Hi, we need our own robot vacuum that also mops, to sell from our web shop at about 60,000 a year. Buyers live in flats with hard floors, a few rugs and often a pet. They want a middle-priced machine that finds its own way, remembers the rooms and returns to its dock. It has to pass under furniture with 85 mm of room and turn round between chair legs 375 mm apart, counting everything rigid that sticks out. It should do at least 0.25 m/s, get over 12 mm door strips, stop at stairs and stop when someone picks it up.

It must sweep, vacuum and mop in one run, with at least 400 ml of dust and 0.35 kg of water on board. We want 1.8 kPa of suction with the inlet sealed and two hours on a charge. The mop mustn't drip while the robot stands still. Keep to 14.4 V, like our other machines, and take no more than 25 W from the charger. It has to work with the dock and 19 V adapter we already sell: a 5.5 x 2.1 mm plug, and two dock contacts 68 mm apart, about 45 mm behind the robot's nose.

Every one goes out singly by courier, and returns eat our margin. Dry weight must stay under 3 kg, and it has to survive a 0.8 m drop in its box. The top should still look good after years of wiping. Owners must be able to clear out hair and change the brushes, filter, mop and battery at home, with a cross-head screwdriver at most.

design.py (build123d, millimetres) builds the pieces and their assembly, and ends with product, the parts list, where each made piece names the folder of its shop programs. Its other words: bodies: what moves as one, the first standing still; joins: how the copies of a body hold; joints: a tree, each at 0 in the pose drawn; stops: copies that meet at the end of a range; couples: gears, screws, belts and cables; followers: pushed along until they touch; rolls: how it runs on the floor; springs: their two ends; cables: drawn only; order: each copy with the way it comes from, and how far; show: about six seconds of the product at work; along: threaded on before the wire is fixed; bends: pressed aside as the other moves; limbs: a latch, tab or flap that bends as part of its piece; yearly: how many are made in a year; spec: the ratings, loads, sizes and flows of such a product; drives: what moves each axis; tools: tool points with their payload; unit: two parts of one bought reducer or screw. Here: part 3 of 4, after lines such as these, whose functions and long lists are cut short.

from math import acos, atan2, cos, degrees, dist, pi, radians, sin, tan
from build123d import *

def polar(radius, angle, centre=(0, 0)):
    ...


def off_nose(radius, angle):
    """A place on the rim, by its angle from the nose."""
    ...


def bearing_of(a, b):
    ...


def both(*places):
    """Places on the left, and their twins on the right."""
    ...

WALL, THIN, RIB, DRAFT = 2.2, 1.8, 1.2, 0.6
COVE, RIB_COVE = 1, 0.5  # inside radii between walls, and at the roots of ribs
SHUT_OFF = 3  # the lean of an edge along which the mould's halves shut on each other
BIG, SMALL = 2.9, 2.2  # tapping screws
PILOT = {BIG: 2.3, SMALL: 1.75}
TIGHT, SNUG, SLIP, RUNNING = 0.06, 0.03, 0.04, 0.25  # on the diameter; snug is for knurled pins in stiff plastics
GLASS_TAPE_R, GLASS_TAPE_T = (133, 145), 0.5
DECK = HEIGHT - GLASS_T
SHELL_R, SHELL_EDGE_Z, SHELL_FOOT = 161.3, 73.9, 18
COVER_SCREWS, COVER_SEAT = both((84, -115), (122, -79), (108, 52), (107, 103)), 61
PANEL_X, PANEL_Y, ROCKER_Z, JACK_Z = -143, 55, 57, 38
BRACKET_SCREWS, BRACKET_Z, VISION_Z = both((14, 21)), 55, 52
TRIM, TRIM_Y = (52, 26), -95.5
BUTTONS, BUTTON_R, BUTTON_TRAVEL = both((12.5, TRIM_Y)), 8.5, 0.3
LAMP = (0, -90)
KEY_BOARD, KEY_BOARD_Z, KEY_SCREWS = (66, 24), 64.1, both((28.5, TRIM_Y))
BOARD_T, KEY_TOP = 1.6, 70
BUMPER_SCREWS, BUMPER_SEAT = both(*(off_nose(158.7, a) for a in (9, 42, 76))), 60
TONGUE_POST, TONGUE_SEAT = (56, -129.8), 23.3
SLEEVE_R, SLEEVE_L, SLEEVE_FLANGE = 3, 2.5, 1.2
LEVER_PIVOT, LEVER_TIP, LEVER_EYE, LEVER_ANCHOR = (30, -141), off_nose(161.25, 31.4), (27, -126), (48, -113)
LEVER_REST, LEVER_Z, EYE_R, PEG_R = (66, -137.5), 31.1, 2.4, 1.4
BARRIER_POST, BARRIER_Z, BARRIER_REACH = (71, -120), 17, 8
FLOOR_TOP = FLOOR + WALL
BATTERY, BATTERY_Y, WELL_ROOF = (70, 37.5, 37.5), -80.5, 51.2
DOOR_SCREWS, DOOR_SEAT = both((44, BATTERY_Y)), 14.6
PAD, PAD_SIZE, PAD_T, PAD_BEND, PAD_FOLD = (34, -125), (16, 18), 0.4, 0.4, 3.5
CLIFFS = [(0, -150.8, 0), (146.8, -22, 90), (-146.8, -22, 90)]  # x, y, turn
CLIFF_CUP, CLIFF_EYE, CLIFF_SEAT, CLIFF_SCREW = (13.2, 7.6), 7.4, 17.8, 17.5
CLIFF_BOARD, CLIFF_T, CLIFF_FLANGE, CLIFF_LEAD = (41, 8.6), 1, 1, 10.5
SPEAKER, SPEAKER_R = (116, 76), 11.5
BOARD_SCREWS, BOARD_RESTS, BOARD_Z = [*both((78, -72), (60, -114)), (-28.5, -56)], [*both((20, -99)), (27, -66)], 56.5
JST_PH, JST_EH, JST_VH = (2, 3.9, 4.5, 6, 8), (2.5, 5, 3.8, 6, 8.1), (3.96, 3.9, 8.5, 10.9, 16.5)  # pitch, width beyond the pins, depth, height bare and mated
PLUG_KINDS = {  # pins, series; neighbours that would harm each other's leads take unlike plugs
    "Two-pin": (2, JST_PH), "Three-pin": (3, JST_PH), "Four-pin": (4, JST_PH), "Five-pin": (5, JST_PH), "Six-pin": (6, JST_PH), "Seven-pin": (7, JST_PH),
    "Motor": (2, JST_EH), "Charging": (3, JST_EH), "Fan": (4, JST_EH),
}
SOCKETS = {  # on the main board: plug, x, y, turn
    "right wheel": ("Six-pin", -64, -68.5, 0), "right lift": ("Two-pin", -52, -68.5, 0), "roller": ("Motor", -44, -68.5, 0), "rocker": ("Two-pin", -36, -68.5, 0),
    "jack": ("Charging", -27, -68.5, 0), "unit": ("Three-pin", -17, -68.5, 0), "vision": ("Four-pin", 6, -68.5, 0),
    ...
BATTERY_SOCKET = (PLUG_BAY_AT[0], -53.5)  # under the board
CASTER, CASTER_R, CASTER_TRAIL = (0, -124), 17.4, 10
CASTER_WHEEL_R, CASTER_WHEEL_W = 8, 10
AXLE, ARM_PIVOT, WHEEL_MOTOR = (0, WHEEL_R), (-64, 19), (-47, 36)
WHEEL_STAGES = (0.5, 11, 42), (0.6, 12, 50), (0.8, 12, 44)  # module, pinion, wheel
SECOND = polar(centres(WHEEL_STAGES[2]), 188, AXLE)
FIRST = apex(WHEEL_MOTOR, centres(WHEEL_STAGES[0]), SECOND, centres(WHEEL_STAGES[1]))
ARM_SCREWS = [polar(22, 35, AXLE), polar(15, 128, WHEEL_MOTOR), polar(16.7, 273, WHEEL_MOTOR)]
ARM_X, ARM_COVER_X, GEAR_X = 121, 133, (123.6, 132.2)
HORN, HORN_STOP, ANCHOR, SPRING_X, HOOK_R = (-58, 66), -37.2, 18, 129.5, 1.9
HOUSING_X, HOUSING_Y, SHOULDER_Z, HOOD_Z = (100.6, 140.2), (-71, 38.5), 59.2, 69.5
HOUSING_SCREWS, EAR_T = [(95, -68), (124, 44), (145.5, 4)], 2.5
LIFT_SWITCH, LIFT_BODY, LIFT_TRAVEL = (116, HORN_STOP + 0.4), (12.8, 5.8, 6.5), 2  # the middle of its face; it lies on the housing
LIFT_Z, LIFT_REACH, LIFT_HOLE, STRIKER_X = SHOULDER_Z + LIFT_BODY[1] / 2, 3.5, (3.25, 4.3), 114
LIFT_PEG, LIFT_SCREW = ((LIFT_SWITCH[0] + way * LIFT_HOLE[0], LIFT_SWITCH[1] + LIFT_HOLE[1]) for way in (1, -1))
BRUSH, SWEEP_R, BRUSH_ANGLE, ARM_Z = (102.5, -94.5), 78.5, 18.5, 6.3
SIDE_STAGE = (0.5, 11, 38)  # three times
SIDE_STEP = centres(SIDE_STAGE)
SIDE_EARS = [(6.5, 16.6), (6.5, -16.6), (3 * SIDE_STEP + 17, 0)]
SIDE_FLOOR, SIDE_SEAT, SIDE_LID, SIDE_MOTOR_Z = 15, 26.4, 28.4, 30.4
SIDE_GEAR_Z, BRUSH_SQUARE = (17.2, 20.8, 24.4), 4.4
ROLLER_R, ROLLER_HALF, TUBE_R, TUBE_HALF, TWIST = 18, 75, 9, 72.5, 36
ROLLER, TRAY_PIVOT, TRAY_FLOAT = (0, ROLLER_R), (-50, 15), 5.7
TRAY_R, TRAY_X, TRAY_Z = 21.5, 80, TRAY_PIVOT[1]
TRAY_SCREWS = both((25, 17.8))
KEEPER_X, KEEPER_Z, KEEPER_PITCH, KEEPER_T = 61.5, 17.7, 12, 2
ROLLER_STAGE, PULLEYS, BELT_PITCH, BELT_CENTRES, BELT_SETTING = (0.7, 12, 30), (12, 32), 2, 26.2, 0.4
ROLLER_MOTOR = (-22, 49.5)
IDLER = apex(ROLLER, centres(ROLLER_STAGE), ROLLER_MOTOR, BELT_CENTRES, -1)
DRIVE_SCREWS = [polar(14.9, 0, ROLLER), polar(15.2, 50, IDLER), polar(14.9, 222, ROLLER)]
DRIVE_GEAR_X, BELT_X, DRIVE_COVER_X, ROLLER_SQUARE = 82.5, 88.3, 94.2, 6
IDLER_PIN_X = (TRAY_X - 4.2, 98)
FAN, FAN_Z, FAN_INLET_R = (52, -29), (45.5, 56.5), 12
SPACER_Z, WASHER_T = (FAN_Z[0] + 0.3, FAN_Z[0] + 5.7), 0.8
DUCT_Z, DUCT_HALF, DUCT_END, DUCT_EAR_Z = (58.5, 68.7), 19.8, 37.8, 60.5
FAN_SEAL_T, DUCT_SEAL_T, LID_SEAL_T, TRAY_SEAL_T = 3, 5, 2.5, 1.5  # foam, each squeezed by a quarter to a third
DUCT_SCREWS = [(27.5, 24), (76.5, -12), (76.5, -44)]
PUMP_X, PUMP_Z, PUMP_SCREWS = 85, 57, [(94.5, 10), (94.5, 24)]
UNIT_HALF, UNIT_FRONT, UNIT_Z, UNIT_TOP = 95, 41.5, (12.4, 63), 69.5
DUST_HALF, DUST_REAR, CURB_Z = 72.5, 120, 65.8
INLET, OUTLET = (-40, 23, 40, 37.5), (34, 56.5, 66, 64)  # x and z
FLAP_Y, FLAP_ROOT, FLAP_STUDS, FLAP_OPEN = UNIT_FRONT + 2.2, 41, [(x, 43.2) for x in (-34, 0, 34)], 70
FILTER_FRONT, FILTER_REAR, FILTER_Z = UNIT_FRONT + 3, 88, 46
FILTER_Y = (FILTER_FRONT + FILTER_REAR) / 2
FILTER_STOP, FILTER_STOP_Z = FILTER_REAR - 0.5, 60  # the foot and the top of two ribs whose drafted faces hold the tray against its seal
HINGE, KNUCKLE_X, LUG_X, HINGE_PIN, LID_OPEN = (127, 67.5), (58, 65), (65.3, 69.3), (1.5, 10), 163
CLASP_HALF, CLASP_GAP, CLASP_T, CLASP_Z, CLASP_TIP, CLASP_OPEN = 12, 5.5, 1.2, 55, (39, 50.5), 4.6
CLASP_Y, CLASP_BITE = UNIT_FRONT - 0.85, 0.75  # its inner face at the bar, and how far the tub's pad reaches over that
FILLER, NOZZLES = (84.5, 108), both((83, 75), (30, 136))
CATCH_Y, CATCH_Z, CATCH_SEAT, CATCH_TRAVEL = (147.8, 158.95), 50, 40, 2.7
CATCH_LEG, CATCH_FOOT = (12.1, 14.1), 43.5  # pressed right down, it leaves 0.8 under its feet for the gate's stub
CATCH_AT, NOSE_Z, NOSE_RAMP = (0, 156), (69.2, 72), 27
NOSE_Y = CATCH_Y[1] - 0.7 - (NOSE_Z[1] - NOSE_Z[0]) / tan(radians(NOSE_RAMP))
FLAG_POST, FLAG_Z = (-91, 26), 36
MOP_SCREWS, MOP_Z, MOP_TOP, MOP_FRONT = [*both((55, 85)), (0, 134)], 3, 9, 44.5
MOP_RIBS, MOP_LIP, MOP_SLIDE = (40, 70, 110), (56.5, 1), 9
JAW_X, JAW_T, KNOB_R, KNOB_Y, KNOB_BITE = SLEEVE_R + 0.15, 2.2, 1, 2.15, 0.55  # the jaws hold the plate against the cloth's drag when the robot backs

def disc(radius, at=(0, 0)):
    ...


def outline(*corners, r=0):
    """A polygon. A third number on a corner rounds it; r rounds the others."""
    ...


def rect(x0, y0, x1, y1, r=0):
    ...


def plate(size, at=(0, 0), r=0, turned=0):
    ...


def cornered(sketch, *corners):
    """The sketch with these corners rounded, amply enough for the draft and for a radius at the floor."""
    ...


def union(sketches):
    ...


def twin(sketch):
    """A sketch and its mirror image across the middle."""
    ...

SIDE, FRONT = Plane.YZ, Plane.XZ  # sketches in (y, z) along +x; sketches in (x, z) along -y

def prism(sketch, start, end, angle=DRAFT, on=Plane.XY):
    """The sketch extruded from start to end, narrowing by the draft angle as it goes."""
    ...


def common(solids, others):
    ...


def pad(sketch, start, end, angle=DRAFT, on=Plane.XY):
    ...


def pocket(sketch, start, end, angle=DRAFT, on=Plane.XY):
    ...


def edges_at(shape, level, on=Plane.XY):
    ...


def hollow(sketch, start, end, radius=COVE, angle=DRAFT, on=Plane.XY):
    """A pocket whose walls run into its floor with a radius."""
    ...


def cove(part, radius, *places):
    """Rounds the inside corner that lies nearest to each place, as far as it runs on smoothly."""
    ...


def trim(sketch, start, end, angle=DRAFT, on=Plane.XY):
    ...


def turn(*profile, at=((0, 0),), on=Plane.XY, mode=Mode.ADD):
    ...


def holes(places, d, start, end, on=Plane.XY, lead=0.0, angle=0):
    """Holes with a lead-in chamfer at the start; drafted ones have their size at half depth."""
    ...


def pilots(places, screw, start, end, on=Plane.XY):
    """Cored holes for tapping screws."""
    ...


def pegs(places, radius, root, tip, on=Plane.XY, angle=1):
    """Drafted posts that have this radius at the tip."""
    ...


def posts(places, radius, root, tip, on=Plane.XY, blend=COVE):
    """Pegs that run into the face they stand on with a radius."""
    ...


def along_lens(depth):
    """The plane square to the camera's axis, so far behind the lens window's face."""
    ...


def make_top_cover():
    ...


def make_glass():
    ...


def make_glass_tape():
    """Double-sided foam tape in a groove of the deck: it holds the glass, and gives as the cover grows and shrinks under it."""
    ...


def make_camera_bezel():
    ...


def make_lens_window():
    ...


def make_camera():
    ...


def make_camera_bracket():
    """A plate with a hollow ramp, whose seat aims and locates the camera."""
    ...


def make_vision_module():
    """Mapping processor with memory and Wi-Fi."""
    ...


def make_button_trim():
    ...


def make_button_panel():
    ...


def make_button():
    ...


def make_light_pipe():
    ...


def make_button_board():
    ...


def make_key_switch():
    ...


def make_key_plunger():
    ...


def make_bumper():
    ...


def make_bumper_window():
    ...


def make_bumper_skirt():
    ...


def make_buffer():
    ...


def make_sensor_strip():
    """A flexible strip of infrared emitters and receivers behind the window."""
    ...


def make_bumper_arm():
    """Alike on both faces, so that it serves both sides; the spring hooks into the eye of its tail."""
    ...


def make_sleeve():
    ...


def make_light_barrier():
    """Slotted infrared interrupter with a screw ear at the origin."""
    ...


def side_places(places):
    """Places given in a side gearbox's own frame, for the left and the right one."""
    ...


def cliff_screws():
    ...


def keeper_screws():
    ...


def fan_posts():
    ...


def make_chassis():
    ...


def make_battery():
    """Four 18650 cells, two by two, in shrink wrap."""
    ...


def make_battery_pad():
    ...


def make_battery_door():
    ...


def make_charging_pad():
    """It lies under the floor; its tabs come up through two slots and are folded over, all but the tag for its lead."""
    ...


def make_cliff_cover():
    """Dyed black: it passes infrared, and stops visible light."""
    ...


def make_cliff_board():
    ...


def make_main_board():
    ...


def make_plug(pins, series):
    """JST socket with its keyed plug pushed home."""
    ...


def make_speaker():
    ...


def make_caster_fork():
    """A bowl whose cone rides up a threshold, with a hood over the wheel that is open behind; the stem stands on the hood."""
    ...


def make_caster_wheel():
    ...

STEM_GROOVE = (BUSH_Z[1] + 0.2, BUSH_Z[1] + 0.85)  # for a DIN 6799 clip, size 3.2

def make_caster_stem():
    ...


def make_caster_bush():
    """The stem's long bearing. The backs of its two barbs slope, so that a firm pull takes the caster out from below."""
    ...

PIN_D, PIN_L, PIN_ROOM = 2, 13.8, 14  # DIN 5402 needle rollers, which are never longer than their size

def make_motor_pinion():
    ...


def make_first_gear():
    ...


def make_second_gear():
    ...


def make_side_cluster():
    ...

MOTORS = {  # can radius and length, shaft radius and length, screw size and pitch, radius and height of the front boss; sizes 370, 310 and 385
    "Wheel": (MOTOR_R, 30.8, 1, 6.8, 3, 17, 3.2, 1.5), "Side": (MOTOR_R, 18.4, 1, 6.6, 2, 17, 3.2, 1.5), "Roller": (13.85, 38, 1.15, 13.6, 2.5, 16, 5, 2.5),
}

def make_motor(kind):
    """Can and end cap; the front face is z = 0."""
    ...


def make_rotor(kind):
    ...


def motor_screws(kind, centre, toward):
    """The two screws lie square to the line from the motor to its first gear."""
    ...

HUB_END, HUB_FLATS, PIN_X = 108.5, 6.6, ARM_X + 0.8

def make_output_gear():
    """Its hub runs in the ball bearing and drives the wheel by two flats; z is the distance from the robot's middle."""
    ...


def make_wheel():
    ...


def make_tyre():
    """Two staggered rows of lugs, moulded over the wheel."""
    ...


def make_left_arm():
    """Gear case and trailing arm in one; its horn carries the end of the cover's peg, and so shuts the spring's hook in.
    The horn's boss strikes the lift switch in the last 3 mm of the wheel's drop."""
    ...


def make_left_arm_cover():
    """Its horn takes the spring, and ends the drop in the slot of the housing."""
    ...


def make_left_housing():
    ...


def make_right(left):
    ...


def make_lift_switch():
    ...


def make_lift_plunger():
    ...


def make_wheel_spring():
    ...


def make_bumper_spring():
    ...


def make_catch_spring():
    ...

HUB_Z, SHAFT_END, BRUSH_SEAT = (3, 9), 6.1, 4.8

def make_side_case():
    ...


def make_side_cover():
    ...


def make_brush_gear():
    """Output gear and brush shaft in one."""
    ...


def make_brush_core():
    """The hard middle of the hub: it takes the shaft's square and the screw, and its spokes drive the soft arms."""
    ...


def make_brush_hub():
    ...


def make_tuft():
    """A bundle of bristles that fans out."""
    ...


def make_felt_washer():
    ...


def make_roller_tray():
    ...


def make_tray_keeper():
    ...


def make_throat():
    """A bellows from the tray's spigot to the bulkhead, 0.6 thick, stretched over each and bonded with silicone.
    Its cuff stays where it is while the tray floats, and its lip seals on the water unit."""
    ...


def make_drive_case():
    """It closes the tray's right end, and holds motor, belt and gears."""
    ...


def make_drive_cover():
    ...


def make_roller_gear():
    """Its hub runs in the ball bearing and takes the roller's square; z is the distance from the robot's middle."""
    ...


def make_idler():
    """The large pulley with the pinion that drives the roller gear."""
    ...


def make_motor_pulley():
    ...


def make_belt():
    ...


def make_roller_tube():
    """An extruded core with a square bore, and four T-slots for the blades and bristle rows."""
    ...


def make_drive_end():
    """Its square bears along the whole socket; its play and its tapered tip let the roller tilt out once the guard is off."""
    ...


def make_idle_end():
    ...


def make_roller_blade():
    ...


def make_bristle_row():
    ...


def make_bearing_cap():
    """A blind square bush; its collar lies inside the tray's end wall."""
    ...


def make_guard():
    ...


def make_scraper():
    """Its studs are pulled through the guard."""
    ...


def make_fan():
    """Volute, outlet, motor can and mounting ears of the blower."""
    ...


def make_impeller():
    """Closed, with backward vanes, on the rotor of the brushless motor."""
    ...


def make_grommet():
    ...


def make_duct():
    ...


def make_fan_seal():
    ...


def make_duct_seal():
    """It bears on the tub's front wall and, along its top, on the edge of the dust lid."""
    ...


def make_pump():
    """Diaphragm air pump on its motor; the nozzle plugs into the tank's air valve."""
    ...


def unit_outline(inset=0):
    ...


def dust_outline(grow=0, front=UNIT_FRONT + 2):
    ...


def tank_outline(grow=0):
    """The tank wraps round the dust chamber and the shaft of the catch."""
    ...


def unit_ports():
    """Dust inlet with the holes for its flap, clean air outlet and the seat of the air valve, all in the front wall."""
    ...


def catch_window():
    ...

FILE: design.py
def make_tub():
    low, high = UNIT_Z
    floor = low + 2
    with BuildPart() as p:
        pad(unit_outline(), high, low)
        pad(rect(-DUST_HALF, UNIT_FRONT, DUST_HALF, UNIT_FRONT + 2), high, CURB_Z)
        pad(rect(0.5 - CLASP_GAP, CLASP_Y - CLASP_BITE, CLASP_GAP - 0.5, UNIT_FRONT + 1), high, CLASP_Z + 0.1)  # the lid's clasp snaps under this
        pocket(outline((UNIT_FRONT, low), (UNIT_FRONT + 3, low), (UNIT_FRONT, low + 1.4)), -UNIT_HALF, UNIT_HALF, 0, SIDE)  # leads it onto the ledges
        hollow(cornered(tank_outline(), *both((DUST_HALF + 2, UNIT_FRONT + 2), (16.6, SHELL_R - 3))), high, floor)
        hollow(cornered(dust_outline(), *both((DUST_HALF, UNIT_FRONT + 2))), high, floor)
        hollow(rect(-14.6, CATCH_Y[0] - 0.2, 14.6, CATCH_Y[1] + 0.2), high, CATCH_SEAT, RIB_COVE)
        hollow(rect(-14.3, CATCH_Y[0] - 0.3, 14.3, 170, COVE + 0.4), low, CATCH_SEAT - 2)  # for the fingers that draw it out
        add(catch_window(), mode=Mode.SUBTRACT)
        pegs([CATCH_AT], 1.7, CATCH_SEAT, CATCH_Z - CATCH_TRAVEL)
        # Ribs that carry and locate the filter tray
        pad(twin(union([rect(DUST_HALF - 4, y, DUST_HALF + 0.5, y + 1.9) for y in (UNIT_FRONT + 8, FILTER_REAR - 8)])), floor, FILTER_Z)
        pad(twin(rect(DUST_HALF - 4, FILTER_STOP, DUST_HALF + 0.5, FILTER_STOP + 2.1)), floor, FILTER_STOP_Z)
        cove(p, RIB_COVE, *((side * (DUST_HALF - 0.4), y + flank, floor + 10) for side in (1, -1) for y in (UNIT_FRONT + 8, FILTER_REAR - 8, FILTER_STOP) for flank in (0, 2)))
        # The flag that tells the robot that the unit is home
        pad(rect(FLAG_POST[0] - 1.2, FLAG_POST[1] + BARRIER_REACH - 2.5, FLAG_POST[0] + 1.2, UNIT_FRONT + 1), high, FLAG_Z + 4)
        cove(p, RIB_COVE, *((FLAG_POST[0] + way * 1.2, UNIT_FRONT, CATCH_Z) for way in (1, -1)))
        posts(MOP_SCREWS, 3.1, floor, floor + 8)
        pilots(MOP_SCREWS, BIG, low, low + 8.4)
        holes(NOZZLES, 5, floor, low)
        add(unit_ports(), mode=Mode.SUBTRACT)
    return p.part


def make_tank_top():
    low, top = UNIT_Z[1], UNIT_Z[1] + THIN
    with BuildPart() as p:
        pad(unit_outline(), low, top, 1)
        pad(dust_outline(2.4, UNIT_FRONT + 0.1), top, CURB_Z, 1)
        pocket(dust_outline(0.2, 0), CURB_Z, low, 1)
        pad((unit_outline(0.1) - disc(SHELL_R - THIN)) - rect(-7, 0, 7, 170), top, UNIT_TOP, 1)
        cove(p, THIN / 2, *((*off_nose(SHELL_R - THIN, 180 + way * 20), top) for way in (1, -1)))
        # Tongues that locate it in the tub for welding
        rear_tongue = (disc(SHELL_R - 2.1) - disc(SHELL_R - 3.4)) & rect(20, 100, 88, 170)
        pad(twin(rear_tongue + rect(UNIT_HALF - 3.4, UNIT_FRONT + 3.4, UNIT_HALF - 2.1, 124)), low, low - 1.5, 1)
        # The energy director runs right round the tank, in the middle of the tub's rim; it is drawn as moulded, and melts flat in the weld
        pad(tank_outline(1.35) - tank_outline(0.65), low, low - 0.4, 36)
        # Two lips that the filter tray snaps under, and the eyes for the lid's pins
        pad(twin(plate((1.6, 8), (DUST_HALF + 0.1, FILTER_Y))), low, CURB_Z - 0.6, 8)
        pad(twin(rect(LUG_X[0], HINGE[0] - 2.3, LUG_X[1], HINGE[0] + 2.3, 0.8)), top, UNIT_TOP)
        for side in (1, -1):
            holes([HINGE], HINGE_PIN[0] - SNUG, side * LUG_X[1], side * LUG_X[0], SIDE, 0.2)
        pocket(rect(-6.3, NOSE_Y - 0.3, 6.3, CATCH_Y[1] + 0.3) + disc(5.5, FILLER), top, low, 0)
    return p.part


def lid_outline():
    return dust_outline(2.4, UNIT_FRONT + 0.1)


def clasp_back():
    """The inner face of the lid's clasp in the side view, from its flared tip upward."""
    return [CLASP_TIP, (CLASP_Y, CLASP_Z - 1.2), (UNIT_FRONT - 0.1, HINGE[1])]


def make_dust_lid():
    """Its clasp is a springy loop that snaps under a pad on the tub; a finger lifts the flared tip."""
    (y, z), front = HINGE, UNIT_FRONT - 0.1 - CLASP_T
    lead_in = lambda edge: outline((edge - 0.1, UNIT_TOP - 1.1), (edge + 3.2, UNIT_TOP + 0.1), (edge - 0.1, UNIT_TOP + 0.1))  # under the cover's rim
    with BuildPart() as p:
        pad(lid_outline() + twin(rect(KNUCKLE_X[0], DUST_REAR, KNUCKLE_X[1], y)), z, UNIT_TOP, 0)
        pocket(lead_in(UNIT_FRONT + 0.1), -UNIT_HALF, UNIT_HALF, 0, SIDE)
        back = clasp_back()
        leaf = outline(*back, (UNIT_FRONT + 4, z), (UNIT_FRONT + 4, UNIT_TOP), (front + 0.02, UNIT_TOP), (back[1][0] - CLASP_T, back[1][1] + 0.4), (CLASP_TIP[0] - 1.4, CLASP_TIP[1] + 0.3), (CLASP_TIP[0] - 1.4, CLASP_TIP[1]))
        add(common(prism(leaf - lead_in(front), -20, 20, 0, SIDE), prism(rect(-CLASP_HALF, 30, CLASP_HALF, 50), CLASP_TIP[1], UNIT_TOP)))
        pocket(rect(-CLASP_GAP, 30, CLASP_GAP, UNIT_FRONT + 0.25), UNIT_TOP, CLASP_Z)
        for side in (1, -1):
            turn((0, side * KNUCKLE_X[0]), (UNIT_TOP - z, side * KNUCKLE_X[0]), (UNIT_TOP - z, side * KNUCKLE_X[1]), (0, side * KNUCKLE_X[1]), at=[HINGE], on=SIDE)
            holes([HINGE], HINGE_PIN[0] + RUNNING, side * KNUCKLE_X[1], side * KNUCKLE_X[0], SIDE, 0.2)
    return p.part


def make_inlet_flap():
    """It hangs by three pulled-through studs, and lies on the wall round the inlet until the fan draws it open."""
    x0, z0, x1, _ = INLET
    wall, top = 2 - FLAP_Y, FILTER_Z - 0.6
    with BuildPart() as p:
        pad(rect(x0 - 2.5, z0 - 2, x1 + 2.5, top, 2), -FLAP_Y, -FLAP_Y - 0.8, 0, FRONT)
        pad(rect(x0 - 2.5, FLAP_ROOT, x1 + 2.5, top, 2), -FLAP_Y, -FLAP_Y - 1.6, 0, FRONT)
        turn((0, -FLAP_Y), (1.25, -FLAP_Y), (1.25, wall), (1.7, wall), (1.7, wall + 0.3), (1, wall + 0.9), (0, wall + 0.9), at=FLAP_STUDS, on=FRONT)
    return p.part


def make_lid_seal():
    """It lies on the chamber's curb, and on the whole rim of the filter tray."""
    with BuildPart() as p:
        pad(lid_outline(), 0, LID_SEAL_T, 0)
        pocket(rect(2 - DUST_HALF, FILTER_FRONT + 2, DUST_HALF - 2, FILTER_REAR - 2, 1) + rect(1 - DUST_HALF, FILTER_REAR + 1.5, DUST_HALF - 1, DUST_REAR - 1, 4), 0, LID_SEAL_T, 0)
    return p.part


def filter_outline(inset):
    return rect(0.25 + inset - DUST_HALF, FILTER_FRONT + inset, DUST_HALF - 0.25 - inset, FILTER_REAR - inset, 2.5 - inset)


def filter_notch():
    return prism(rect(OUTLET[0], UNIT_FRONT - 2, OUTLET[2], UNIT_FRONT + 6), OUTLET[1] + 0.2, CURB_Z, -SHUT_OFF)


def barb_reliefs():
    """A flute above and below a barb on each end wall of the filter tray; the barbs snap under the lips of the tank top."""
    x, barb = DUST_HALF - 0.8, UNIT_Z[1] - 0.1
    above = outline((x, barb), (x + 2, barb), (x + 2.2, CURB_Z), (x - 0.03, CURB_Z))
    below = outline((x, barb - 2.4), (x - 0.15, FILTER_Z), (x + 2, FILTER_Z), (x + 2, barb - 0.5), (x + 0.55, barb - 0.5))
    return [solid for flute, start, angle in ((above, CURB_Z, SHUT_OFF), (below, FILTER_Z, DRAFT))
            for solid in common(prism(twin(flute), -FILTER_REAR, -FILTER_FRONT, 0, FRONT), prism(plate((160, 10), (0, FILTER_Y)), start, barb, angle))]


def make_filter_tray():
    floor = FILTER_Z + 1.5
    with BuildPart() as p:
        pad(filter_outline(0), CURB_Z, FILTER_Z)
        pocket(filter_outline(1.5), CURB_Z, floor)
        pocket(union([plate((42, 35), (x, FILTER_Y), 3) for x in (-45, 0, 45)]), floor, FILTER_Z, 0)
        add(barb_reliefs(), mode=Mode.SUBTRACT)
        add(filter_notch(), mode=Mode.SUBTRACT)
    return p.part

def make_tray_seal():
    """A U round the outlet, between tray and tub: no dusty air passes the filters by."""
    x0, z0, x1, _ = OUTLET
    with BuildPart() as p:
        pad(rect(x0 - 3.5, z0 - 3.5, x1 + 3.5, CURB_Z) - rect(x0, z0, x1, CURB_Z + 2, 1), 0, TRAY_SEAL_T, 0)
    return p.part


def make_filter_layer(thickness):
    with BuildPart() as p:
        pad(filter_outline(1.75), 0, thickness, 0)
    return p.part


def make_sponge():
    return make_filter_layer(2)


def make_fine_filter():
    """Pleated paper in a soft frame, which seals in the tray."""
    folds = [(x, 0.4 + 5.2 * (k % 2)) for k, x in enumerate(range(-69, 70, 3))]
    with BuildPart() as p:
        pad(filter_outline(1.35) - rect(-68.5, FILTER_FRONT + 3.3, 68.5, FILTER_REAR - 3.2), 0, 6, 0)
        pad(outline(*((x, z - 0.35) for x, z in folds), *((x, z + 0.35) for x, z in folds[::-1])), -FILTER_FRONT - 2.8, 2.7 - FILTER_REAR, 0, FRONT)
    return p.part


def make_catch():
    """A finger cup on two guide legs, whose nose rises behind the cover's rear edge; its spring stands under the nose."""
    (front, rear), (toe, crest), top = CATCH_Y, NOSE_Z, UNIT_Z[1]
    with BuildPart() as p:
        pad(rect(-14.2, CATCH_Z, 14.2, top, 0.6), -rear, -front, on=FRONT)
        pad(twin(rect(CATCH_LEG[0], CATCH_FOOT, CATCH_LEG[1], CATCH_Z + 1, 0.5)), 0.2 - rear, -front - 0.2, on=FRONT)
        cove(p, THIN / 2, *((side * CATCH_LEG[0], (front + rear) / 2, CATCH_Z) for side in (1, -1)))
        nose = outline((rear, top - 1), (rear, crest), (rear - 0.7, crest), (NOSE_Y, toe), (NOSE_Y, top - 1))
        add(common(prism(nose, -7, 7, 0, SIDE), prism(rect(-6, top - 2, 6, crest + 1), -rear, -front, on=FRONT)))
        hollow(rect(-12.2, CATCH_Z + THIN, 12.2, top - THIN, 1.2), -rear, -front - THIN, THIN / 2, 1, FRONT)
        hollow(rect(-4, top + 0.5, 4, toe - 1, 1.2), -rear, -NOSE_Y - THIN, THIN / 2, 1, FRONT)
    return p.part


def make_filler_plug():
    with BuildPart() as p:
        turn((0, 2), (7.5, 2), (7.5, 0), (5.8, 0), (5.8, -THIN), (6.3, -THIN - 0.2), (5.2, -4.5), (3.8, -4.5), (3.6, 0), (0, 0))
        pad(plate((5, 8), (0, -9), 1.5), 0.5, 2, 0)
        holes([(0, 0)], 4, 0, 2)  # for the vent
    return p.part


def make_tank_vent():
    """Pressed into the filler plug from below; a membrane across its foot passes air but no water."""
    with BuildPart() as p:
        turn((0, -0.8), (3.2, -0.8), (3.2, 0), (2.1, 0), (2.1, 2), (1, 2), (1, -0.5), (0, -0.5))
    return p.part


def make_check_valve():
    """Four drip outlets in the floor, and the air inlet in the front wall."""
    with BuildPart() as p:
        turn((1.25, 1.5), (4, 1.5), (4, 0), (2.7, 0), (2.7, -2), (3.1, -2.2), (1.5, -7), (0.65, -7), (1.25, -3))
    return p.part


def mop_outline(inset=0, front=MOP_FRONT):
    with BuildSketch() as s:
        add(rect(-170, front + inset, 170, 170) & disc(156 - inset))
        fillet(s.vertices(), 8 - inset)
    return s.sketch


def make_mop_plate():
    """It clips onto three studs under the tub, and comes off by hand for dry cleaning: pushed forward, it drops."""
    top, (lip_y, lip_z), jaw_z = MOP_Z + THIN, MOP_LIP, UNIT_Z[0] - SLEEVE_L + 0.1
    at_studs = lambda sketch: union([Pos(*place) * sketch for place in MOP_SCREWS])
    half = JAW_X + JAW_T + 1.05
    keyhole = lambda grow: rect(-half - grow, -7 - grow, half + grow, MOP_SLIDE + 4.9 + grow, 0.4 + grow)
    with BuildPart() as p:
        pad(mop_outline(), MOP_TOP, lip_z)
        # A ramp across its whole front lifts it over a threshold, and ends in a lip ahead of the cloth
        trim(outline((MOP_FRONT, MOP_TOP), (MOP_FRONT, MOP_TOP - 1), (lip_y - 2, lip_z), (lip_y, lip_z), (lip_y + 0.1, MOP_Z), (170, MOP_Z), (170, MOP_TOP)), -160, 160, 0, SIDE)
        room = prism(mop_outline(1.6) - at_studs(keyhole(THIN)), MOP_TOP, top)[0]
        bays = rect(-170, 30, 170, 170) - [rect(x - RIB / 2, 0, x + RIB / 2, 170) for x in (0, *MOP_RIBS, *(-x for x in MOP_RIBS))] - rect(-170, 100, 170, 100 + RIB)
        cells = common([room.fillet(THIN / 2, edges_at(room, top))], prism(bays, MOP_TOP, MOP_Z))
        add(common(cells, prism(outline((MOP_FRONT + 1.8, MOP_TOP), (lip_y - 4.2, top), (170, top), (170, MOP_TOP)), -160, 160, 0, SIDE)), mode=Mode.SUBTRACT)
        # In each keyhole a stop, and two springy jaws whose knobs close behind the stud
        pad(at_studs(keyhole(THIN)), MOP_TOP, UNIT_Z[0])
        pocket(at_studs(keyhole(0)), MOP_Z, UNIT_Z[0])
        jaws = twin(rect(JAW_X, -8, JAW_X + JAW_T, 3.6) + disc(KNOB_R, (SLEEVE_R + KNOB_R - KNOB_BITE, KNOB_Y))) + rect(-2.1, -8, 2.1, -SLEEVE_R - 0.05)
        pad(at_studs(jaws), jaw_z, UNIT_Z[0], 0)
        holes(NOZZLES, 7, top, MOP_Z)
    return p.part


def make_hook_tape(size):
    with BuildPart() as p:
        pad(plate(size, r=2), MOP_Z - 0.5, MOP_Z, 0)
    return p.part


def make_mop_cloth():
    """Its front hem is stitched flat, behind the plate's lip."""
    front, lip_z = MOP_LIP
    with BuildPart() as p:
        pad(mop_outline(0.5, front), 0, MOP_Z - 0.5, 0)
        fillet(p.edges().group_by(Axis.Z)[0], 1)
        pocket(outline((front, 0), (front + 6, 0), (front, lip_z + 0.4)), -160, 160, 0, SIDE)
    return p.part


# ---------------------------------------------------------------- standard parts

HEADS = {BIG: (5.5, 2.4), SMALL: (4.2, 1.83), 3: (5.6, 2.4), 2.5: (5, 2.1), 2: (4, 1.6)}


def make_screw(d, length):
    """Pan head with a cross recess; tapping screws are pointed."""
    across, high = HEADS[d]
    point = [(0.1 * d, -length), (d / 2, 0.8 * d - length)] if d in PILOT else [(0.38 * d, -length), (d / 2, 0.12 * d - length)]
    with BuildPart() as p:
        turn((0, -length), *point, (d / 2, 0), (across / 2, 0), (across / 2, high * 0.55), (across * 0.32, high), (0, high))
        pocket(plate((across * 0.5, d * 0.2)) + plate((d * 0.2, across * 0.5)), high, high * 0.45, 0)
    return p.part


def make_pin(d, length):
    with BuildPart() as p:
        turn((0, 0), (0.4 * d, 0), (d / 2, d / 10), (d / 2, length - d / 10), (0.4 * d, length), (0, length))
    return p.part


def make_ring(bore, outside, width):
    with BuildPart() as p:
        pad(disc(outside / 2) - disc(bore / 2), 0, width, 0)
    return p.part


def make_clip():
    with BuildPart() as p:
        pad(disc(3.5) - disc(1.6) - outline((0, -1.4), (4, -1.6), (4, 1.6), (0, 1.4)), 0, 0.6, 0)
    return p.part


def make_rocker():
    with BuildPart() as p:
        pad(plate((21, 15), r=1), 0, 2, 0)
        pad(plate((19, 12.7)), 0, -11, 0)
        pad(outline((-8.3, 2), (8.3, 2), (8.3, 5), (-8.3, 3)), -5, 5, 0, FRONT)
        pad(union([plate((0.8, 4.8), (x, 0)) for x in (-3.5, 3.5)]), -11, -17, 0)
    return p.part


def make_jack():
    with BuildPart() as p:
        turn((0, 0), (1, 0), (1, -8), (2.8, -8), (2.8, 2), (5, 2), (5, 0), (4, 0), (4, -8), (3.25, -8), (3.25, -13), (0, -13))
    return p.part


def make_jack_nut():
    with BuildPart() as p:
        with BuildSketch():
            RegularPolygon(6.5, 6, major_radius=False)
            Circle(4, mode=Mode.SUBTRACT)
        extrude(amount=4)
    return p.part


# ---------------------------------------------------------------- places

SIDES = (1, -1)  # left, right
UP, DOWN, LEFT, RIGHT, AHEAD, BACK = (0, 0, 1), (0, 0, -1), (1, 0, 0), (-1, 0, 0), (0, -1, 0), (0, 1, 0)


def standing(place, z, angle=0, way=1):
    return Location(Plane((*place[:2], z), x_dir=(*polar(1, angle), 0), z_dir=(0, 0, way)))


def across(side, x, centre, angle=0, way=1):
    """Lying along x on one side of the robot, pointing outward (way 1) or inward, turned by an angle in the side view."""
    return Location(Plane((side * x, *centre), x_dir=(0, *polar(1, angle)), z_dir=(side * way, 0, 0)))


def phases(start, places, stages):
    """The turn of each gear of a train, from its output to its motor, so that teeth meet gaps."""
    turns = [start]
    for a, b, (_, pinion, wheel) in zip(places, places[1:], stages):
        line = bearing_of(a, b)
        turns.append(line + 180 - (180 - wheel * (line - turns[-1])) / pinion)
    return turns


def hooked(a, radius_a, b, radius_b):
    """The ends of a spring that is hooked on two pegs or eyes."""
    way = (Vector(b) - Vector(a)).normalized()
    return tuple(Vector(a) + way * radius_a), tuple(Vector(b) - way * radius_b)


def stretched(ends):
    return Location(Plane(ends[0], z_dir=Vector(ends[1]) - Vector(ends[0])))


WHEEL_TRAIN = [AXLE, SECOND, FIRST, WHEEL_MOTOR]
WHEEL_TURNS = phases(0, WHEEL_TRAIN, WHEEL_STAGES[::-1])
BRUSH_TRAIN = {s: [(s * (BRUSH[0] - k * SIDE_STEP), BRUSH[1]) for k in range(4)] for s in SIDES}
BRUSH_TURNS = {s: phases(90 - s * (90 - BRUSH_ANGLE), BRUSH_TRAIN[s], [SIDE_STAGE] * 3) for s in SIDES}
IDLER_TURN = phases(0, [ROLLER, IDLER], [ROLLER_STAGE])[1]
SIDE_BOXES = [standing(BRUSH_TRAIN[s][0], 0, 90 + s * 90) for s in SIDES]
BRUSHES = [standing(BRUSH_TRAIN[s][0], 0, BRUSH_TURNS[s][0]) for s in SIDES]
WHEEL_SPRINGS = [hooked((s * SPRING_X, *HORN), HOOK_R, (s * SPRING_X, ANCHOR, HORN[1]), HOOK_R) for s in SIDES]
BUMPER_SPRINGS = [hooked((*a, LEVER_Z), EYE_R, (*b, LEVER_Z), PEG_R) for a, b in zip(both(LEVER_EYE), both(LEVER_ANCHOR))]
CASTER_AXLE = (CASTER[1] + CASTER_TRAIL, CASTER_WHEEL_R)
SLEEVES = [(place, TONGUE_SEAT) for place in both(TONGUE_POST)] + [(place, LEVER_Z - SLEEVE_L / 2) for place in both(LEVER_PIVOT)]
BARRIERS = [standing(place, BARRIER_Z) for place in both(BARRIER_POST)] + [standing(FLAG_POST, FLAG_Z, 180)]
PANEL_PLACE = lambda z, depth=0: across(-1, -PANEL_X - depth, (PANEL_Y, z))
LIFT_PLACES = [Location(Plane((*place, LIFT_Z), x_dir=LEFT, z_dir=BACK)) for place in both(LIFT_SWITCH)]
ROLLER_MOTOR_TURN, WHEEL_MOTOR_TURN = bearing_of(ROLLER_MOTOR, IDLER), bearing_of(WHEEL_MOTOR, FIRST)

SCREWS = {  # piece: {where: places}; tapping screws lock themselves, and the motors' screws go in with thread lock
    "Screw": {
        "cover": [standing(c, COVER_SEAT - WALL, way=-1) for c in COVER_SCREWS],
        "housings": [standing(c, ARM_PIVOT[1] + EAR_T) for c in both(*HOUSING_SCREWS)],
        "left wheel": [across(1, HUB_END - 2, AXLE, way=-1)],
        "right wheel": [across(-1, HUB_END - 2, AXLE, way=-1)],
        "tongues": [standing(c, z + SLEEVE_L + SLEEVE_FLANGE) for c, z in SLEEVES[:2]],
        "arms": [standing(c, z + SLEEVE_L + SLEEVE_FLANGE) for c, z in SLEEVES[2:]],
        "board": [standing(c, BOARD_Z + BOARD_T) for c in BOARD_SCREWS],
        "door": [standing(c, DOOR_SEAT - 2, way=-1) for c in DOOR_SCREWS],
        "mop": [standing(c, UNIT_Z[0] - SLEEVE_L - SLEEVE_FLANGE, way=-1) for c in MOP_SCREWS],
    },
    "Fan screw": {"fan": [standing(c, SPACER_Z[1] + WASHER_T) for c in fan_posts()]},
    "Small screw": {
        "cliffs": [standing(c, CLIFF_SEAT + CLIFF_FLANGE + CLIFF_T) for c in cliff_screws()],
        "barriers": [place * Pos(0, 0, 2) for place in BARRIERS],
        "keepers": [standing(c, KEEPER_Z + KEEPER_T) for c in keeper_screws()],
        "keys": [standing(c, KEY_BOARD_Z, way=-1) for c in KEY_SCREWS],
        "tray": [across(-1, TRAY_X + 2, c) for c in TRAY_SCREWS],
        "left brush": [standing(BRUSH_TRAIN[1][0], BRUSH_SEAT, way=-1)],
        "right brush": [standing(BRUSH_TRAIN[-1][0], BRUSH_SEAT, way=-1)],
    },
    "Long screw": {
        "left arm": [across(1, ARM_COVER_X + 2, c) for c in ARM_SCREWS],
        "right arm": [across(-1, ARM_COVER_X + 2, c) for c in ARM_SCREWS],
        "drive": [across(-1, DRIVE_COVER_X + THIN, c) for c in DRIVE_SCREWS],
        "side boxes": [standing(c, SIDE_MOTOR_Z) for c in side_places(SIDE_EARS)],
        "bumper": [standing(c, BUMPER_SEAT - THIN, way=-1) for c in BUMPER_SCREWS],
        "duct": [standing(c, DUCT_EAR_Z, way=-1) for c in DUCT_SCREWS],
        "vision": [standing(c, VISION_Z, way=-1) for c in BRACKET_SCREWS],
        "pump": [standing(c, PUMP_Z + 1) for c in PUMP_SCREWS],
        "lift switches": [standing(c, SHOULDER_Z + LIFT_BODY[1]) for c in both(LIFT_SCREW)],
    },
    "Wheel motor screw": {f"{name} motor": [across(s, ARM_X + 2, c) for c in motor_screws("Wheel", WHEEL_MOTOR, FIRST)] for s, name in zip(SIDES, ("left", "right"))},
    "Side motor screw": {f"{name} brush motor": [standing(c, SIDE_LID, way=-1) for c in motor_screws("Side", *BRUSH_TRAIN[s][:1:-1])] for s, name in zip(SIDES, ("left", "right"))},
    "Roller motor screw": {"roller motor": [across(-1, TRAY_X + 2, c) for c in motor_screws("Roller", ROLLER_MOTOR, IDLER)]},
}
SCREW_SIZES = {"Screw": (BIG, 9.5), "Fan screw": (BIG, 13), "Small screw": (SMALL, 6.5), "Long screw": (SMALL, 9.5),
               "Wheel motor screw": (3, 5), "Side motor screw": (2, 5), "Roller motor screw": (2.5, 5)}


def screwed(piece):
    screw = make_screw(*SCREW_SIZES[piece])
    return [place * screw for places in SCREWS[piece].values() for place in places]


def plugged(kind):
    plug = make_plug(*PLUG_KINDS[kind])
    return [standing((x, y), BOARD_Z + BOARD_T, turned) * plug for takes, x, y, turned in SOCKETS.values() if takes == kind]


def placed(piece, *places):
    return [place * piece for place in places]


if __name__ == "__main__":
    home = Location()
    arm, arm_cover, housing = make_left_arm(), make_left_arm_cover(), make_left_housing()
    assembly = Compound(children=[
        home * make_chassis(),  # Chassis-1
        home * make_top_cover(),  # Top cover-1
        Pos(0, 0, DECK - GLASS_TAPE_T) * make_glass_tape(),  # Glass tape-1
        home * make_glass(),  # Glass-1
        home * make_camera_bezel(),  # Camera bezel-1
        along_lens(0).location * make_lens_window(),  # Lens window-1
        along_lens(0).location * make_camera(),  # Camera-1
        home * make_camera_bracket(),  # Camera bracket-1
        Pos(0, 0, VISION_Z) * make_vision_module(),  # Vision module-1
        Pos(0, TRIM_Y) * make_button_trim(),  # Button trim-1
        home * make_button_panel(),  # Button panel-1
        Pos(*LAMP) * make_light_pipe(),  # Light pipe-1
        *placed(make_button(), *(Pos(*c) for c in BUTTONS)),  # Button
        Pos(0, 0, KEY_BOARD_Z) * make_button_board(),  # Button board-1
        *placed(make_key_switch(), *(standing(c, KEY_BOARD_Z + BOARD_T) for c in BUTTONS)),  # Key switch
        *placed(make_key_plunger(), *(standing(c, KEY_BOARD_Z + BOARD_T) for c in BUTTONS)),  # Key plunger
        PANEL_PLACE(ROCKER_Z) * make_rocker(),  # Rocker switch-1
        PANEL_PLACE(JACK_Z) * make_jack(),  # Charging jack-1
        PANEL_PLACE(JACK_Z, 6.05) * make_jack_nut(),  # Jack nut-1
        home * make_bumper(),  # Bumper-1
        home * make_bumper_window(),  # Bumper window-1
        home * make_bumper_skirt(),  # Bumper skirt-1
        home * make_buffer(),  # Buffer-1
        home * make_sensor_strip(),  # Sensor strip-1
        *placed(make_bumper_arm(), Pos(0, 0, LEVER_Z), Pos(0, 0, LEVER_Z) * Rot(0, 180, 0)),  # Bumper arm
        *placed(make_bumper_spring(), *map(stretched, BUMPER_SPRINGS)),  # Bumper spring
        *placed(make_sleeve(), *(standing(c, z) for c, z in SLEEVES), *(standing(c, UNIT_Z[0], way=-1) for c in MOP_SCREWS)),  # Sleeve
        *placed(make_light_barrier(), *BARRIERS),  # Light barrier
        Pos(0, BATTERY_Y, FLOOR_TOP) * make_battery(),  # Battery-1
        Pos(0, BATTERY_Y - 1, FLOOR_TOP + BATTERY[2]) * make_battery_pad(),  # Battery pad-1
        home * make_battery_door(),  # Battery door-1
        *placed(make_charging_pad(), *(Pos(*c) for c in both(PAD))),  # Charging pad
        *placed(make_cliff_cover(), *(standing(c, CLIFF_SEAT, c[2]) for c in CLIFFS)),  # Cliff cover
        *placed(make_cliff_board(), *(standing(c, CLIFF_SEAT + CLIFF_FLANGE + CLIFF_T, c[2], -1) for c in CLIFFS)),  # Cliff board
        Pos(0, 0, BOARD_Z) * make_main_board(),  # Main board-1
        *plugged("Two-pin"),  # Two-pin plug
        *plugged("Three-pin"),  # Three-pin plug
        *plugged("Four-pin"),  # Four-pin plug
        *plugged("Five-pin"),  # Five-pin plug
        *plugged("Six-pin"),  # Six-pin plug
        *plugged("Seven-pin"),  # Seven-pin plug
        *plugged("Motor"),  # Motor plug
        *plugged("Charging"),  # Charging plug
        *plugged("Fan"),  # Fan plug
        standing(BATTERY_SOCKET, BOARD_Z, 180, -1) * make_plug(3, JST_VH),  # Battery plug-1
        standing(SPEAKER, FLOOR_TOP) * make_speaker(),  # Speaker-1
        Pos(*CASTER) * make_caster_fork(),  # Caster fork-1
        Pos(*CASTER) * make_caster_stem(),  # Caster stem-1
        Pos(*CASTER) * make_caster_bush(),  # Caster bush-1
        standing(CASTER, STEM_GROOVE[0]) * make_clip(),  # Caster clip-1
        across(1, 0, CASTER_AXLE) * make_caster_wheel(),  # Caster wheel-1
        across(1, -8, CASTER_AXLE) * make_pin(2, 16),  # Caster pin-1
        home * arm,  # Left arm-1
        home * make_right(arm),  # Right arm-1
        home * arm_cover,  # Left arm cover-1
        home * make_right(arm_cover),  # Right arm cover-1
        home * housing,  # Left housing-1
        home * make_right(housing),  # Right housing-1
        *placed(make_pin(3, 40), *(across(s, HOUSING_X[0] - 0.2, ARM_PIVOT) for s in SIDES)),  # Arm pin
        *placed(make_motor("Wheel"), *(across(s, ARM_X, WHEEL_MOTOR, WHEEL_MOTOR_TURN) for s in SIDES)),  # Wheel motor
        *placed(make_rotor("Wheel"), *(across(s, ARM_X, WHEEL_MOTOR) for s in SIDES)),  # Wheel rotor
        *placed(make_motor_pinion(), *(across(s, GEAR_X[0] - 0.2, WHEEL_MOTOR, WHEEL_TURNS[3]) for s in SIDES), *(standing(BRUSH_TRAIN[s][3], SIDE_LID - 0.1, BRUSH_TURNS[s][3], -1) for s in SIDES)),  # Motor pinion
        *placed(make_first_gear(), *(across(s, GEAR_X[0], FIRST, WHEEL_TURNS[2]) for s in SIDES)),  # First gear
        *placed(make_second_gear(), *(across(s, GEAR_X[1], SECOND, WHEEL_TURNS[1], -1) for s in SIDES)),  # Second gear
        *placed(make_output_gear(), *(across(s, 0, AXLE) for s in SIDES)),  # Output gear
        *placed(make_pin(PIN_D, PIN_L), *(across(s, PIN_X, c) for s in SIDES for c in (FIRST, SECOND)), *(standing(BRUSH_TRAIN[s][k], SIDE_FLOOR + 0.8) for s in SIDES for k in (1, 2))),  # Gear pin
        *placed(make_ring(8, 10.6, 5), *(across(s, ARM_X - 3, AXLE) for s in SIDES)),  # Wheel bearing inner
        *placed(make_ring(11, 16, 5), *(across(s, ARM_X - 3, AXLE) for s in SIDES)),  # Wheel bearing outer
        *placed(make_wheel(), *(across(s, 0, AXLE) for s in SIDES)),  # Wheel
        *placed(make_tyre(), *(across(s, 0, AXLE) for s in SIDES)),  # Tyre
        *placed(make_wheel_spring(), *map(stretched, WHEEL_SPRINGS)),  # Wheel spring
        *placed(make_lift_switch(), *LIFT_PLACES),  # Lift switch
        *placed(make_lift_plunger(), *LIFT_PLACES),  # Lift plunger
        *placed(make_side_case(), *SIDE_BOXES),  # Side case
        *placed(make_side_cover(), *SIDE_BOXES),  # Side cover
        *placed(make_motor("Side"), *(standing(BRUSH_TRAIN[s][3], SIDE_MOTOR_Z, way=-1) for s in SIDES)),  # Side motor
        *placed(make_rotor("Side"), *(standing(BRUSH_TRAIN[s][3], SIDE_MOTOR_Z, way=-1) for s in SIDES)),  # Side rotor
        *placed(make_side_cluster(), *(standing(BRUSH_TRAIN[s][k], SIDE_GEAR_Z[k - 1] + 6.8, BRUSH_TURNS[s][k], -1) for s in SIDES for k in (1, 2))),  # Side cluster
        *placed(make_brush_gear(), *BRUSHES),  # Brush gear
        *placed(make_brush_core(), *BRUSHES),  # Brush core
        *placed(make_brush_hub(), *BRUSHES),  # Brush hub
        *placed(make_tuft(), *(place * Rot(0, 0, a) for place in BRUSHES for a in (0, 120, 240))),  # Tuft
        *placed(make_felt_washer(), *(place * Pos(0, 0, HUB_Z[1]) for place in BRUSHES), across(1, TUBE_HALF + 2, ROLLER)),  # Felt washer
        home * make_roller_tray(),  # Roller tray-1
        *placed(make_tray_keeper(), *(standing(c, KEEPER_Z) for c in both((KEEPER_X, TRAY_PIVOT[0])))),  # Tray keeper
        home * make_throat(),  # Throat-1
        home * make_drive_case(),  # Drive case-1
        home * make_drive_cover(),  # Drive cover-1
        across(-1, TRAY_X, ROLLER_MOTOR, ROLLER_MOTOR_TURN) * make_motor("Roller"),  # Roller motor-1
        across(-1, TRAY_X, ROLLER_MOTOR) * make_rotor("Roller"),  # Roller rotor-1
        across(-1, 0, ROLLER_MOTOR) * make_motor_pulley(),  # Motor pulley-1
        home * make_belt(),  # Belt-1
        across(-1, 0, IDLER, IDLER_TURN) * make_idler(),  # Idler-1
        across(-1, IDLER_PIN_X[0] + 0.1, IDLER) * make_pin(3, 22),  # Idler pin-1
        across(1, TUBE_HALF - 5.5, ROLLER) * make_pin(3, 14),  # Roller pin-1
        across(-1, 0, ROLLER) * make_roller_gear(),  # Roller gear-1
        across(-1, TRAY_X - 3, ROLLER) * make_ring(10, 12.9, 5),  # Roller bearing inner-1
        across(-1, TRAY_X - 3, ROLLER) * make_ring(13.3, 19, 5),  # Roller bearing outer-1
        across(1, 0, ROLLER) * make_roller_tube(),  # Roller tube-1
        across(-1, 0, ROLLER) * make_drive_end(),  # Drive end-1
        across(1, 0, ROLLER) * make_idle_end(),  # Idle end-1
        *placed(make_roller_blade(), *(across(1, 0, ROLLER, a) for a in (0, 180))),  # Roller blade
        *placed(make_bristle_row(), *(across(1, 0, ROLLER, a) for a in (90, 270))),  # Bristle row
        across(1, 0, ROLLER) * make_bearing_cap(),  # Bearing cap-1
        home * make_guard(),  # Guard-1
        home * make_scraper(),  # Scraper-1
        Pos(*FAN) * make_fan(),  # Fan-1
        Pos(*FAN) * make_impeller(),  # Impeller-1
        *placed(make_grommet(), *(standing(c, FAN_Z[0]) for c in fan_posts())),  # Grommet
        *placed(make_ring(3.1, 4, SPACER_Z[1] - SPACER_Z[0]), *(standing(c, SPACER_Z[0]) for c in fan_posts())),  # Spacer
        *placed(make_ring(3.2, 9, WASHER_T), *(standing(c, SPACER_Z[1]) for c in fan_posts())),  # Washer
        home * make_duct(),  # Duct-1
        standing(FAN, DUCT_Z[0], way=-1) * make_fan_seal(),  # Fan seal-1
        FRONT.offset(-DUCT_END - DUCT_SEAL_T).location * make_duct_seal(),  # Duct seal-1
        home * make_pump(),  # Pump-1
        home * make_tub(),  # Tub-1
        home * make_tank_top(),  # Tank top-1
        home * make_dust_lid(),  # Dust lid-1
        *placed(make_pin(*HINGE_PIN), *(across(s, LUG_X[1], HINGE, way=-1) for s in SIDES)),  # Lid pin
        home * make_inlet_flap(),  # Inlet flap-1
        Pos(0, 0, HINGE[1] - LID_SEAL_T) * make_lid_seal(),  # Lid seal-1
        home * make_filter_tray(),  # Filter tray-1
        FRONT.offset(-FILTER_FRONT - 0.1).location * make_tray_seal(),  # Tray seal-1
        Pos(0, 0, FILTER_Z + 1.5) * make_filter_layer(0.5),  # Filter mesh-1
        Pos(0, 0, FILTER_Z + 2) * make_sponge(),  # Filter sponge-1
        Pos(0, 0, FILTER_Z + 4) * make_fine_filter(),  # Fine filter-1
        home * make_catch(),  # Catch-1
        standing(CATCH_AT, CATCH_SEAT) * make_catch_spring(),  # Catch spring-1
        standing(FILLER, UNIT_Z[1] + THIN) * make_filler_plug(),  # Filler plug-1
        standing(FILLER, UNIT_Z[1] + THIN) * make_tank_vent(),  # Tank vent-1
        *placed(make_check_valve(), *(standing(c, UNIT_Z[0] + 2) for c in NOZZLES), FRONT.offset(-UNIT_FRONT - 0.05).location * Pos(PUMP_X, PUMP_Z)),  # Check valve
        home * make_mop_plate(),  # Mop plate-1
        *placed(make_hook_tape((60, 20)), *(Pos(*c) for c in both((60, 114)))),  # Hook tape
        Pos(0, MOP_LIP[0] + 7) * make_hook_tape((270, 12)),  # Hook strip-1
        home * make_mop_cloth(),  # Mop cloth-1
        *screwed("Screw"),  # Screw
        *screwed("Fan screw"),  # Fan screw
        *screwed("Small screw"),  # Small screw
        *screwed("Long screw"),  # Long screw
        *screwed("Wheel motor screw"),  # Wheel motor screw
        *screwed("Side motor screw"),  # Side motor screw
        *screwed("Roller motor screw"),  # Roller motor screw
    ])


# ---------------------------------------------------------------- the product


def screws(*where):
    """The names of the screws at these places."""
    return [f"{piece}-{n}" for piece, groups in SCREWS.items()
            for n, group in enumerate((group for group, places in groups.items() for _ in places), 1) if group in where]


def copies(piece, *numbers):
    return [f"{piece}-{n}" for n in numbers]


def each(n, *pieces):
    return [f"{piece}-{n}" for piece in pieces]


PLUGS = [f"{kind} plug-{n + 1}" for kind in PLUG_KINDS for n in range(sum(socket[0] == kind for socket in SOCKETS.values()))]
BLACK, GREY, WHITE, STEEL = "#303032 plastic", "#77787a plastic", "#ece9e0 plastic", "steel"

MADE = {  # piece: material, finish
    "Chassis": ("ABS", BLACK), "Top cover": ("PC-ABS", "#38383a plastic"), "Camera bezel": ("ABS", "#48484b plastic"), "Camera bracket": ("PC-ABS", BLACK),
    "Button trim": ("ABS", "chrome"), "Button panel": ("PC", "#141415 plastic"), "Light pipe": ("PC", "#e8e8e8 plastic"), "Button": ("ABS", "chrome"),
    "Bumper": ("PC-ABS", "#48484a plastic"), "Bumper window": ("PC", "#2c2c2f plastic"), "Bumper skirt": ("PC-ABS", "#404042 plastic"), "Buffer": ("rubber EPDM", "black rubber"),
    "Bumper arm": ("acetal (POM)", BLACK), "Sleeve": ("acetal (POM)", BLACK), "Battery door": ("ABS", BLACK), "Cliff cover": ("PC", "#1a1a1c plastic"),
    "Caster fork": ("acetal (POM)", BLACK), "Caster bush": ("acetal (POM)", WHITE), "Caster wheel": ("PA6", WHITE), "Caster stem": ("cold-heading steel C10C", "zinc steel"), "Charging pad": ("brass C260", "nickel"),
    "Left arm": ("PA6-GF30", BLACK), "Right arm": ("PA6-GF30", BLACK), "Left arm cover": ("PA6-GF30", BLACK), "Right arm cover": ("PA6-GF30", BLACK),
    "Left housing": ("ABS", BLACK), "Right housing": ("ABS", BLACK), "Wheel": ("ABS", BLACK), "Tyre": ("TPE", "#55565a rubber"),
    "Motor pinion": ("acetal (POM)", WHITE), "First gear": ("PA6", WHITE), "Second gear": ("acetal (POM)", WHITE), "Output gear": ("PA6", WHITE),
    "Side case": ("acetal (POM)", BLACK), "Side cover": ("acetal (POM)", BLACK), "Side cluster": ("acetal (POM)", WHITE), "Brush gear": ("PA6", WHITE), "Brush hub": ("TPU", BLACK),
    "Brush core": ("PA6-GF30", BLACK), "Inlet flap": ("silicone", "#77787a rubber"),
    "Roller tray": ("PA6-GF30", BLACK), "Tray keeper": ("acetal (POM)", WHITE), "Throat": ("silicone", "#55565a rubber"), "Drive case": ("PA6-GF30", BLACK), "Drive cover": ("PA6-GF30", BLACK),
    "Motor pulley": ("acetal (POM)", WHITE), "Idler": ("acetal (POM)", WHITE), "Roller gear": ("PA6", WHITE), "Roller tube": ("ABS", BLACK), "Drive end": ("ABS", GREY), "Idle end": ("ABS", GREY),
    "Roller blade": ("rubber EPDM", "#77787a rubber"), "Bearing cap": ("acetal (POM)", GREY), "Guard": ("ABS", BLACK), "Scraper": ("rubber EPDM", "black rubber"),
    "Duct": ("ABS", BLACK), "Tub": ("ABS", "#3c3d42 plastic"), "Tank top": ("ABS", "#3c3d42 plastic"), "Dust lid": ("PC", "clear"), "Filter tray": ("ABS", GREY), "Catch": ("acetal (POM)", GREY),
    "Filler plug": ("silicone", "#77787a rubber"), "Mop plate": ("ABS", BLACK),
    "Battery pad": ("foam", "black foam"), "Fan seal": ("foam", "black foam"), "Duct seal": ("foam", "black foam"), "Lid seal": ("foam", "black foam"),
    "Tray seal": ("foam", "black foam"), "Filter sponge": ("foam", "black foam"), "Glass tape": ("foam", "black foam"), "Felt washer": ("felt", "grey felt"),
    "Wheel spring": ("spring steel", STEEL), "Bumper spring": ("spring steel", STEEL), "Catch spring": ("stainless steel 304", STEEL),
    "Main board": ("FR4", "green"), "Button board": ("FR4", "green"), "Cliff board": ("FR4", "green"),
}


def bought(name, finish, grams, material="plastic", **more):
    return {"bought": name, "finish": finish, "grams": grams, "material": material, **more}


def motor(kind, name, grams):
    """A motor as its can, with two tapped holes, and its rotor."""
    screw, pitch = MOTORS[kind][4:6]
    tapped = [{"male": False, "d": screw, "pitch": {2: 0.4, 2.5: 0.45, 3: 0.5}[screw], "from": [0, y, 0], "to": [0, y, -3.5]} for y in (pitch / 2, -pitch / 2)]
    return {f"{kind} motor": bought(name, "zinc steel", grams * 0.6, "steel", threads=tapped), f"{kind} rotor": bought(name, STEEL, grams * 0.4, "steel")}


BLOWER, KEY, DETECTOR = "brushless fan motor with impeller, volute and driver, 14.4 V 15 W, 18000 rpm, 2 kPa", "tactile switch 6 x 6 x 4.3, 12 V 50 mA", "detector switch, plunger 3 mm travel, 30 V 0.1 A"
PIECES = {name: {"folder": name.lower().replace(" ", "_"), "material": material, "finish": finish} for name, (material, finish) in MADE.items()} | {
    "Glass": bought("tempered glass disc 295 x 2, cut to drawing, printed black behind", "#262628 paint", 313, "glass"),
    "Lens window": bought("glass camera cover lens 12 x 1", "#1c1c1f paint", 0.3, "glass"),
    "Camera": bought("wide-angle camera module 3.3 V 0.2 W", "black plastic", 1),
    "Vision module": bought("vision processor module with Wi-Fi, 5 V 1.5 W", "#1d5a38 plastic", 11, "FR4"),
    "Key switch": bought(KEY, "black plastic", 0.2), "Key plunger": bought(KEY, "black plastic", 0.05),
    "Lift switch": bought(DETECTOR, "black plastic", 0.6), "Lift plunger": bought(DETECTOR, "red plastic", 0.05),
    "Rocker switch": {"bought": "SWITCH rocker"}, "Charging jack": {"bought": "JACK 5.5x2.1"}, "Jack nut": {"bought": "ISO4035 M8x1"},
    "Sensor strip": bought("flexible infrared proximity and dock sensor strip 3.3 V 0.2 W", "#1c1c1c plastic", 6),
    "Light barrier": bought("slotted infrared interrupter 3.3 V with lead", "black plastic", 1),
    "Battery": bought("lithium-ion battery pack 4S1P 18650, 14.4 V 3500 mAh, with protection board and thermistor", "#2b62b8 plastic", 210),
    "Speaker": bought("speaker 23 mm, 8 ohm 1 W", "zinc steel", 6, "steel"),
    "Fan": bought(BLOWER, "#2f86b0 plastic", 58), "Impeller": bought(BLOWER, WHITE, 32),
    "Pump": bought("diaphragm air pump with check valve, 12 V 0.6 W, 0.2 l/min", WHITE, 15),
    "Grommet": bought("rubber damping grommet 4 x 6.4 x 2", "black rubber", 0.3, "rubber"),
    "Spacer": bought("steel spacer tube 3.1 x 4 x 5.4", "zinc steel", 0.2, "steel"),
    "Check valve": bought("silicone duckbill check valve for a 5 mm hole, opens at 1.5 kPa", "#d8d8d8 rubber", 0.15, "silicone"),
    "Tank vent": bought("press-in vent for a 4 mm hole, with water-repellent PTFE membrane, 10 ml/min of air at 2 kPa", WHITE, 0.05),
    "Belt": bought("toothed belt 2GT, 98 long, 4 wide", "black rubber", 0.6, "rubber"),
    "Tuft": bought("nylon bristle tuft 0.2 x 64", "#8c8c8e plastic", 0.7, "PA6"),
    "Bristle row": bought("tufted nylon bristle strip with T-foot, V pattern, 10 high", "#c8c8c8 plastic", 4.5, "PA6"),
    "Filter mesh": bought("polyester filter mesh 141 x 40", WHITE, 1, "fabric"),
    "Fine filter": bought("pleated HEPA filter in a soft rubber frame, 142 x 41 x 6", "white paper", 11, "rubber"),
    "Hook tape": bought("self-adhesive hook tape 60 x 20", "black fabric", 0.5, "fabric"),
    "Hook strip": bought("self-adhesive hook tape 270 x 12", "black fabric", 1.3, "fabric"),
    "Mop cloth": bought("hemmed microfibre mop pad with loop backing", "#8fa3b0 fabric", 22, "fabric"),
    **motor("Wheel", "DC motor 370, 12 V 3 W, 6000 rpm, knurled shaft, with Hall encoder", 55),
    **motor("Side", "DC motor 310, 12 V 1 W, 7500 rpm, knurled shaft", 26),
    **motor("Roller", "DC motor 385, 12 V 8 W, 9500 rpm, knurled shaft", 72),
    **{f"{kind} plug": bought(f"JST PH {pins}-pin socket with keyed plug, 2 A", WHITE, 0.15 * pins) for kind, (pins, series) in PLUG_KINDS.items() if series == JST_PH},
    **{f"{kind} plug": bought(f"JST EH {pins}-pin socket with keyed plug, 3 A", WHITE, 0.2 * pins) for kind, (pins, series) in PLUG_KINDS.items() if series == JST_EH},
    **{piece: {"bought": f"TAPPING {d}x{length}" if d in PILOT else f"ISO7045 M{d}x{length}"} for piece, (d, length) in SCREW_SIZES.items()},
    "Battery plug": bought("JST VH 3-pin socket with keyed, latching plug, 10 A", WHITE, 2),
    "Washer": bought("large steel washer 3.2 x 9 x 0.8", "zinc steel", 0.35, "steel"), "Caster clip": {"bought": "DIN6799 3.2"},
    "Caster pin": bought("steel pin 2 x 16, knurled at one end", STEEL, 0.4, "steel"), "Roller pin": bought("steel pin 3 x 14, knurled at one end", STEEL, 0.8, "steel"),
    "Arm pin": bought("steel pin 3 x 40, knurled in the middle", STEEL, 2.2, "steel"),
    "Idler pin": bought("steel pin 3 x 22, knurled at one end", STEEL, 1.2, "steel"), "Lid pin": bought("stainless steel pin 1.5 x 10, knurled at one end", STEEL, 0.14, "stainless steel"),
    "Gear pin": bought("hardened needle roller DIN 5402 2 x 13.8", STEEL, 0.34, "steel"),
    "Wheel bearing inner": {"bought": "BEARING 688"}, "Wheel bearing outer": {"bought": "BEARING 688"},
    "Roller bearing inner": {"bought": "BEARING 6800"}, "Roller bearing outer": {"bought": "BEARING 6800"},
}
PIECES["Charging pad"]["set"] = True
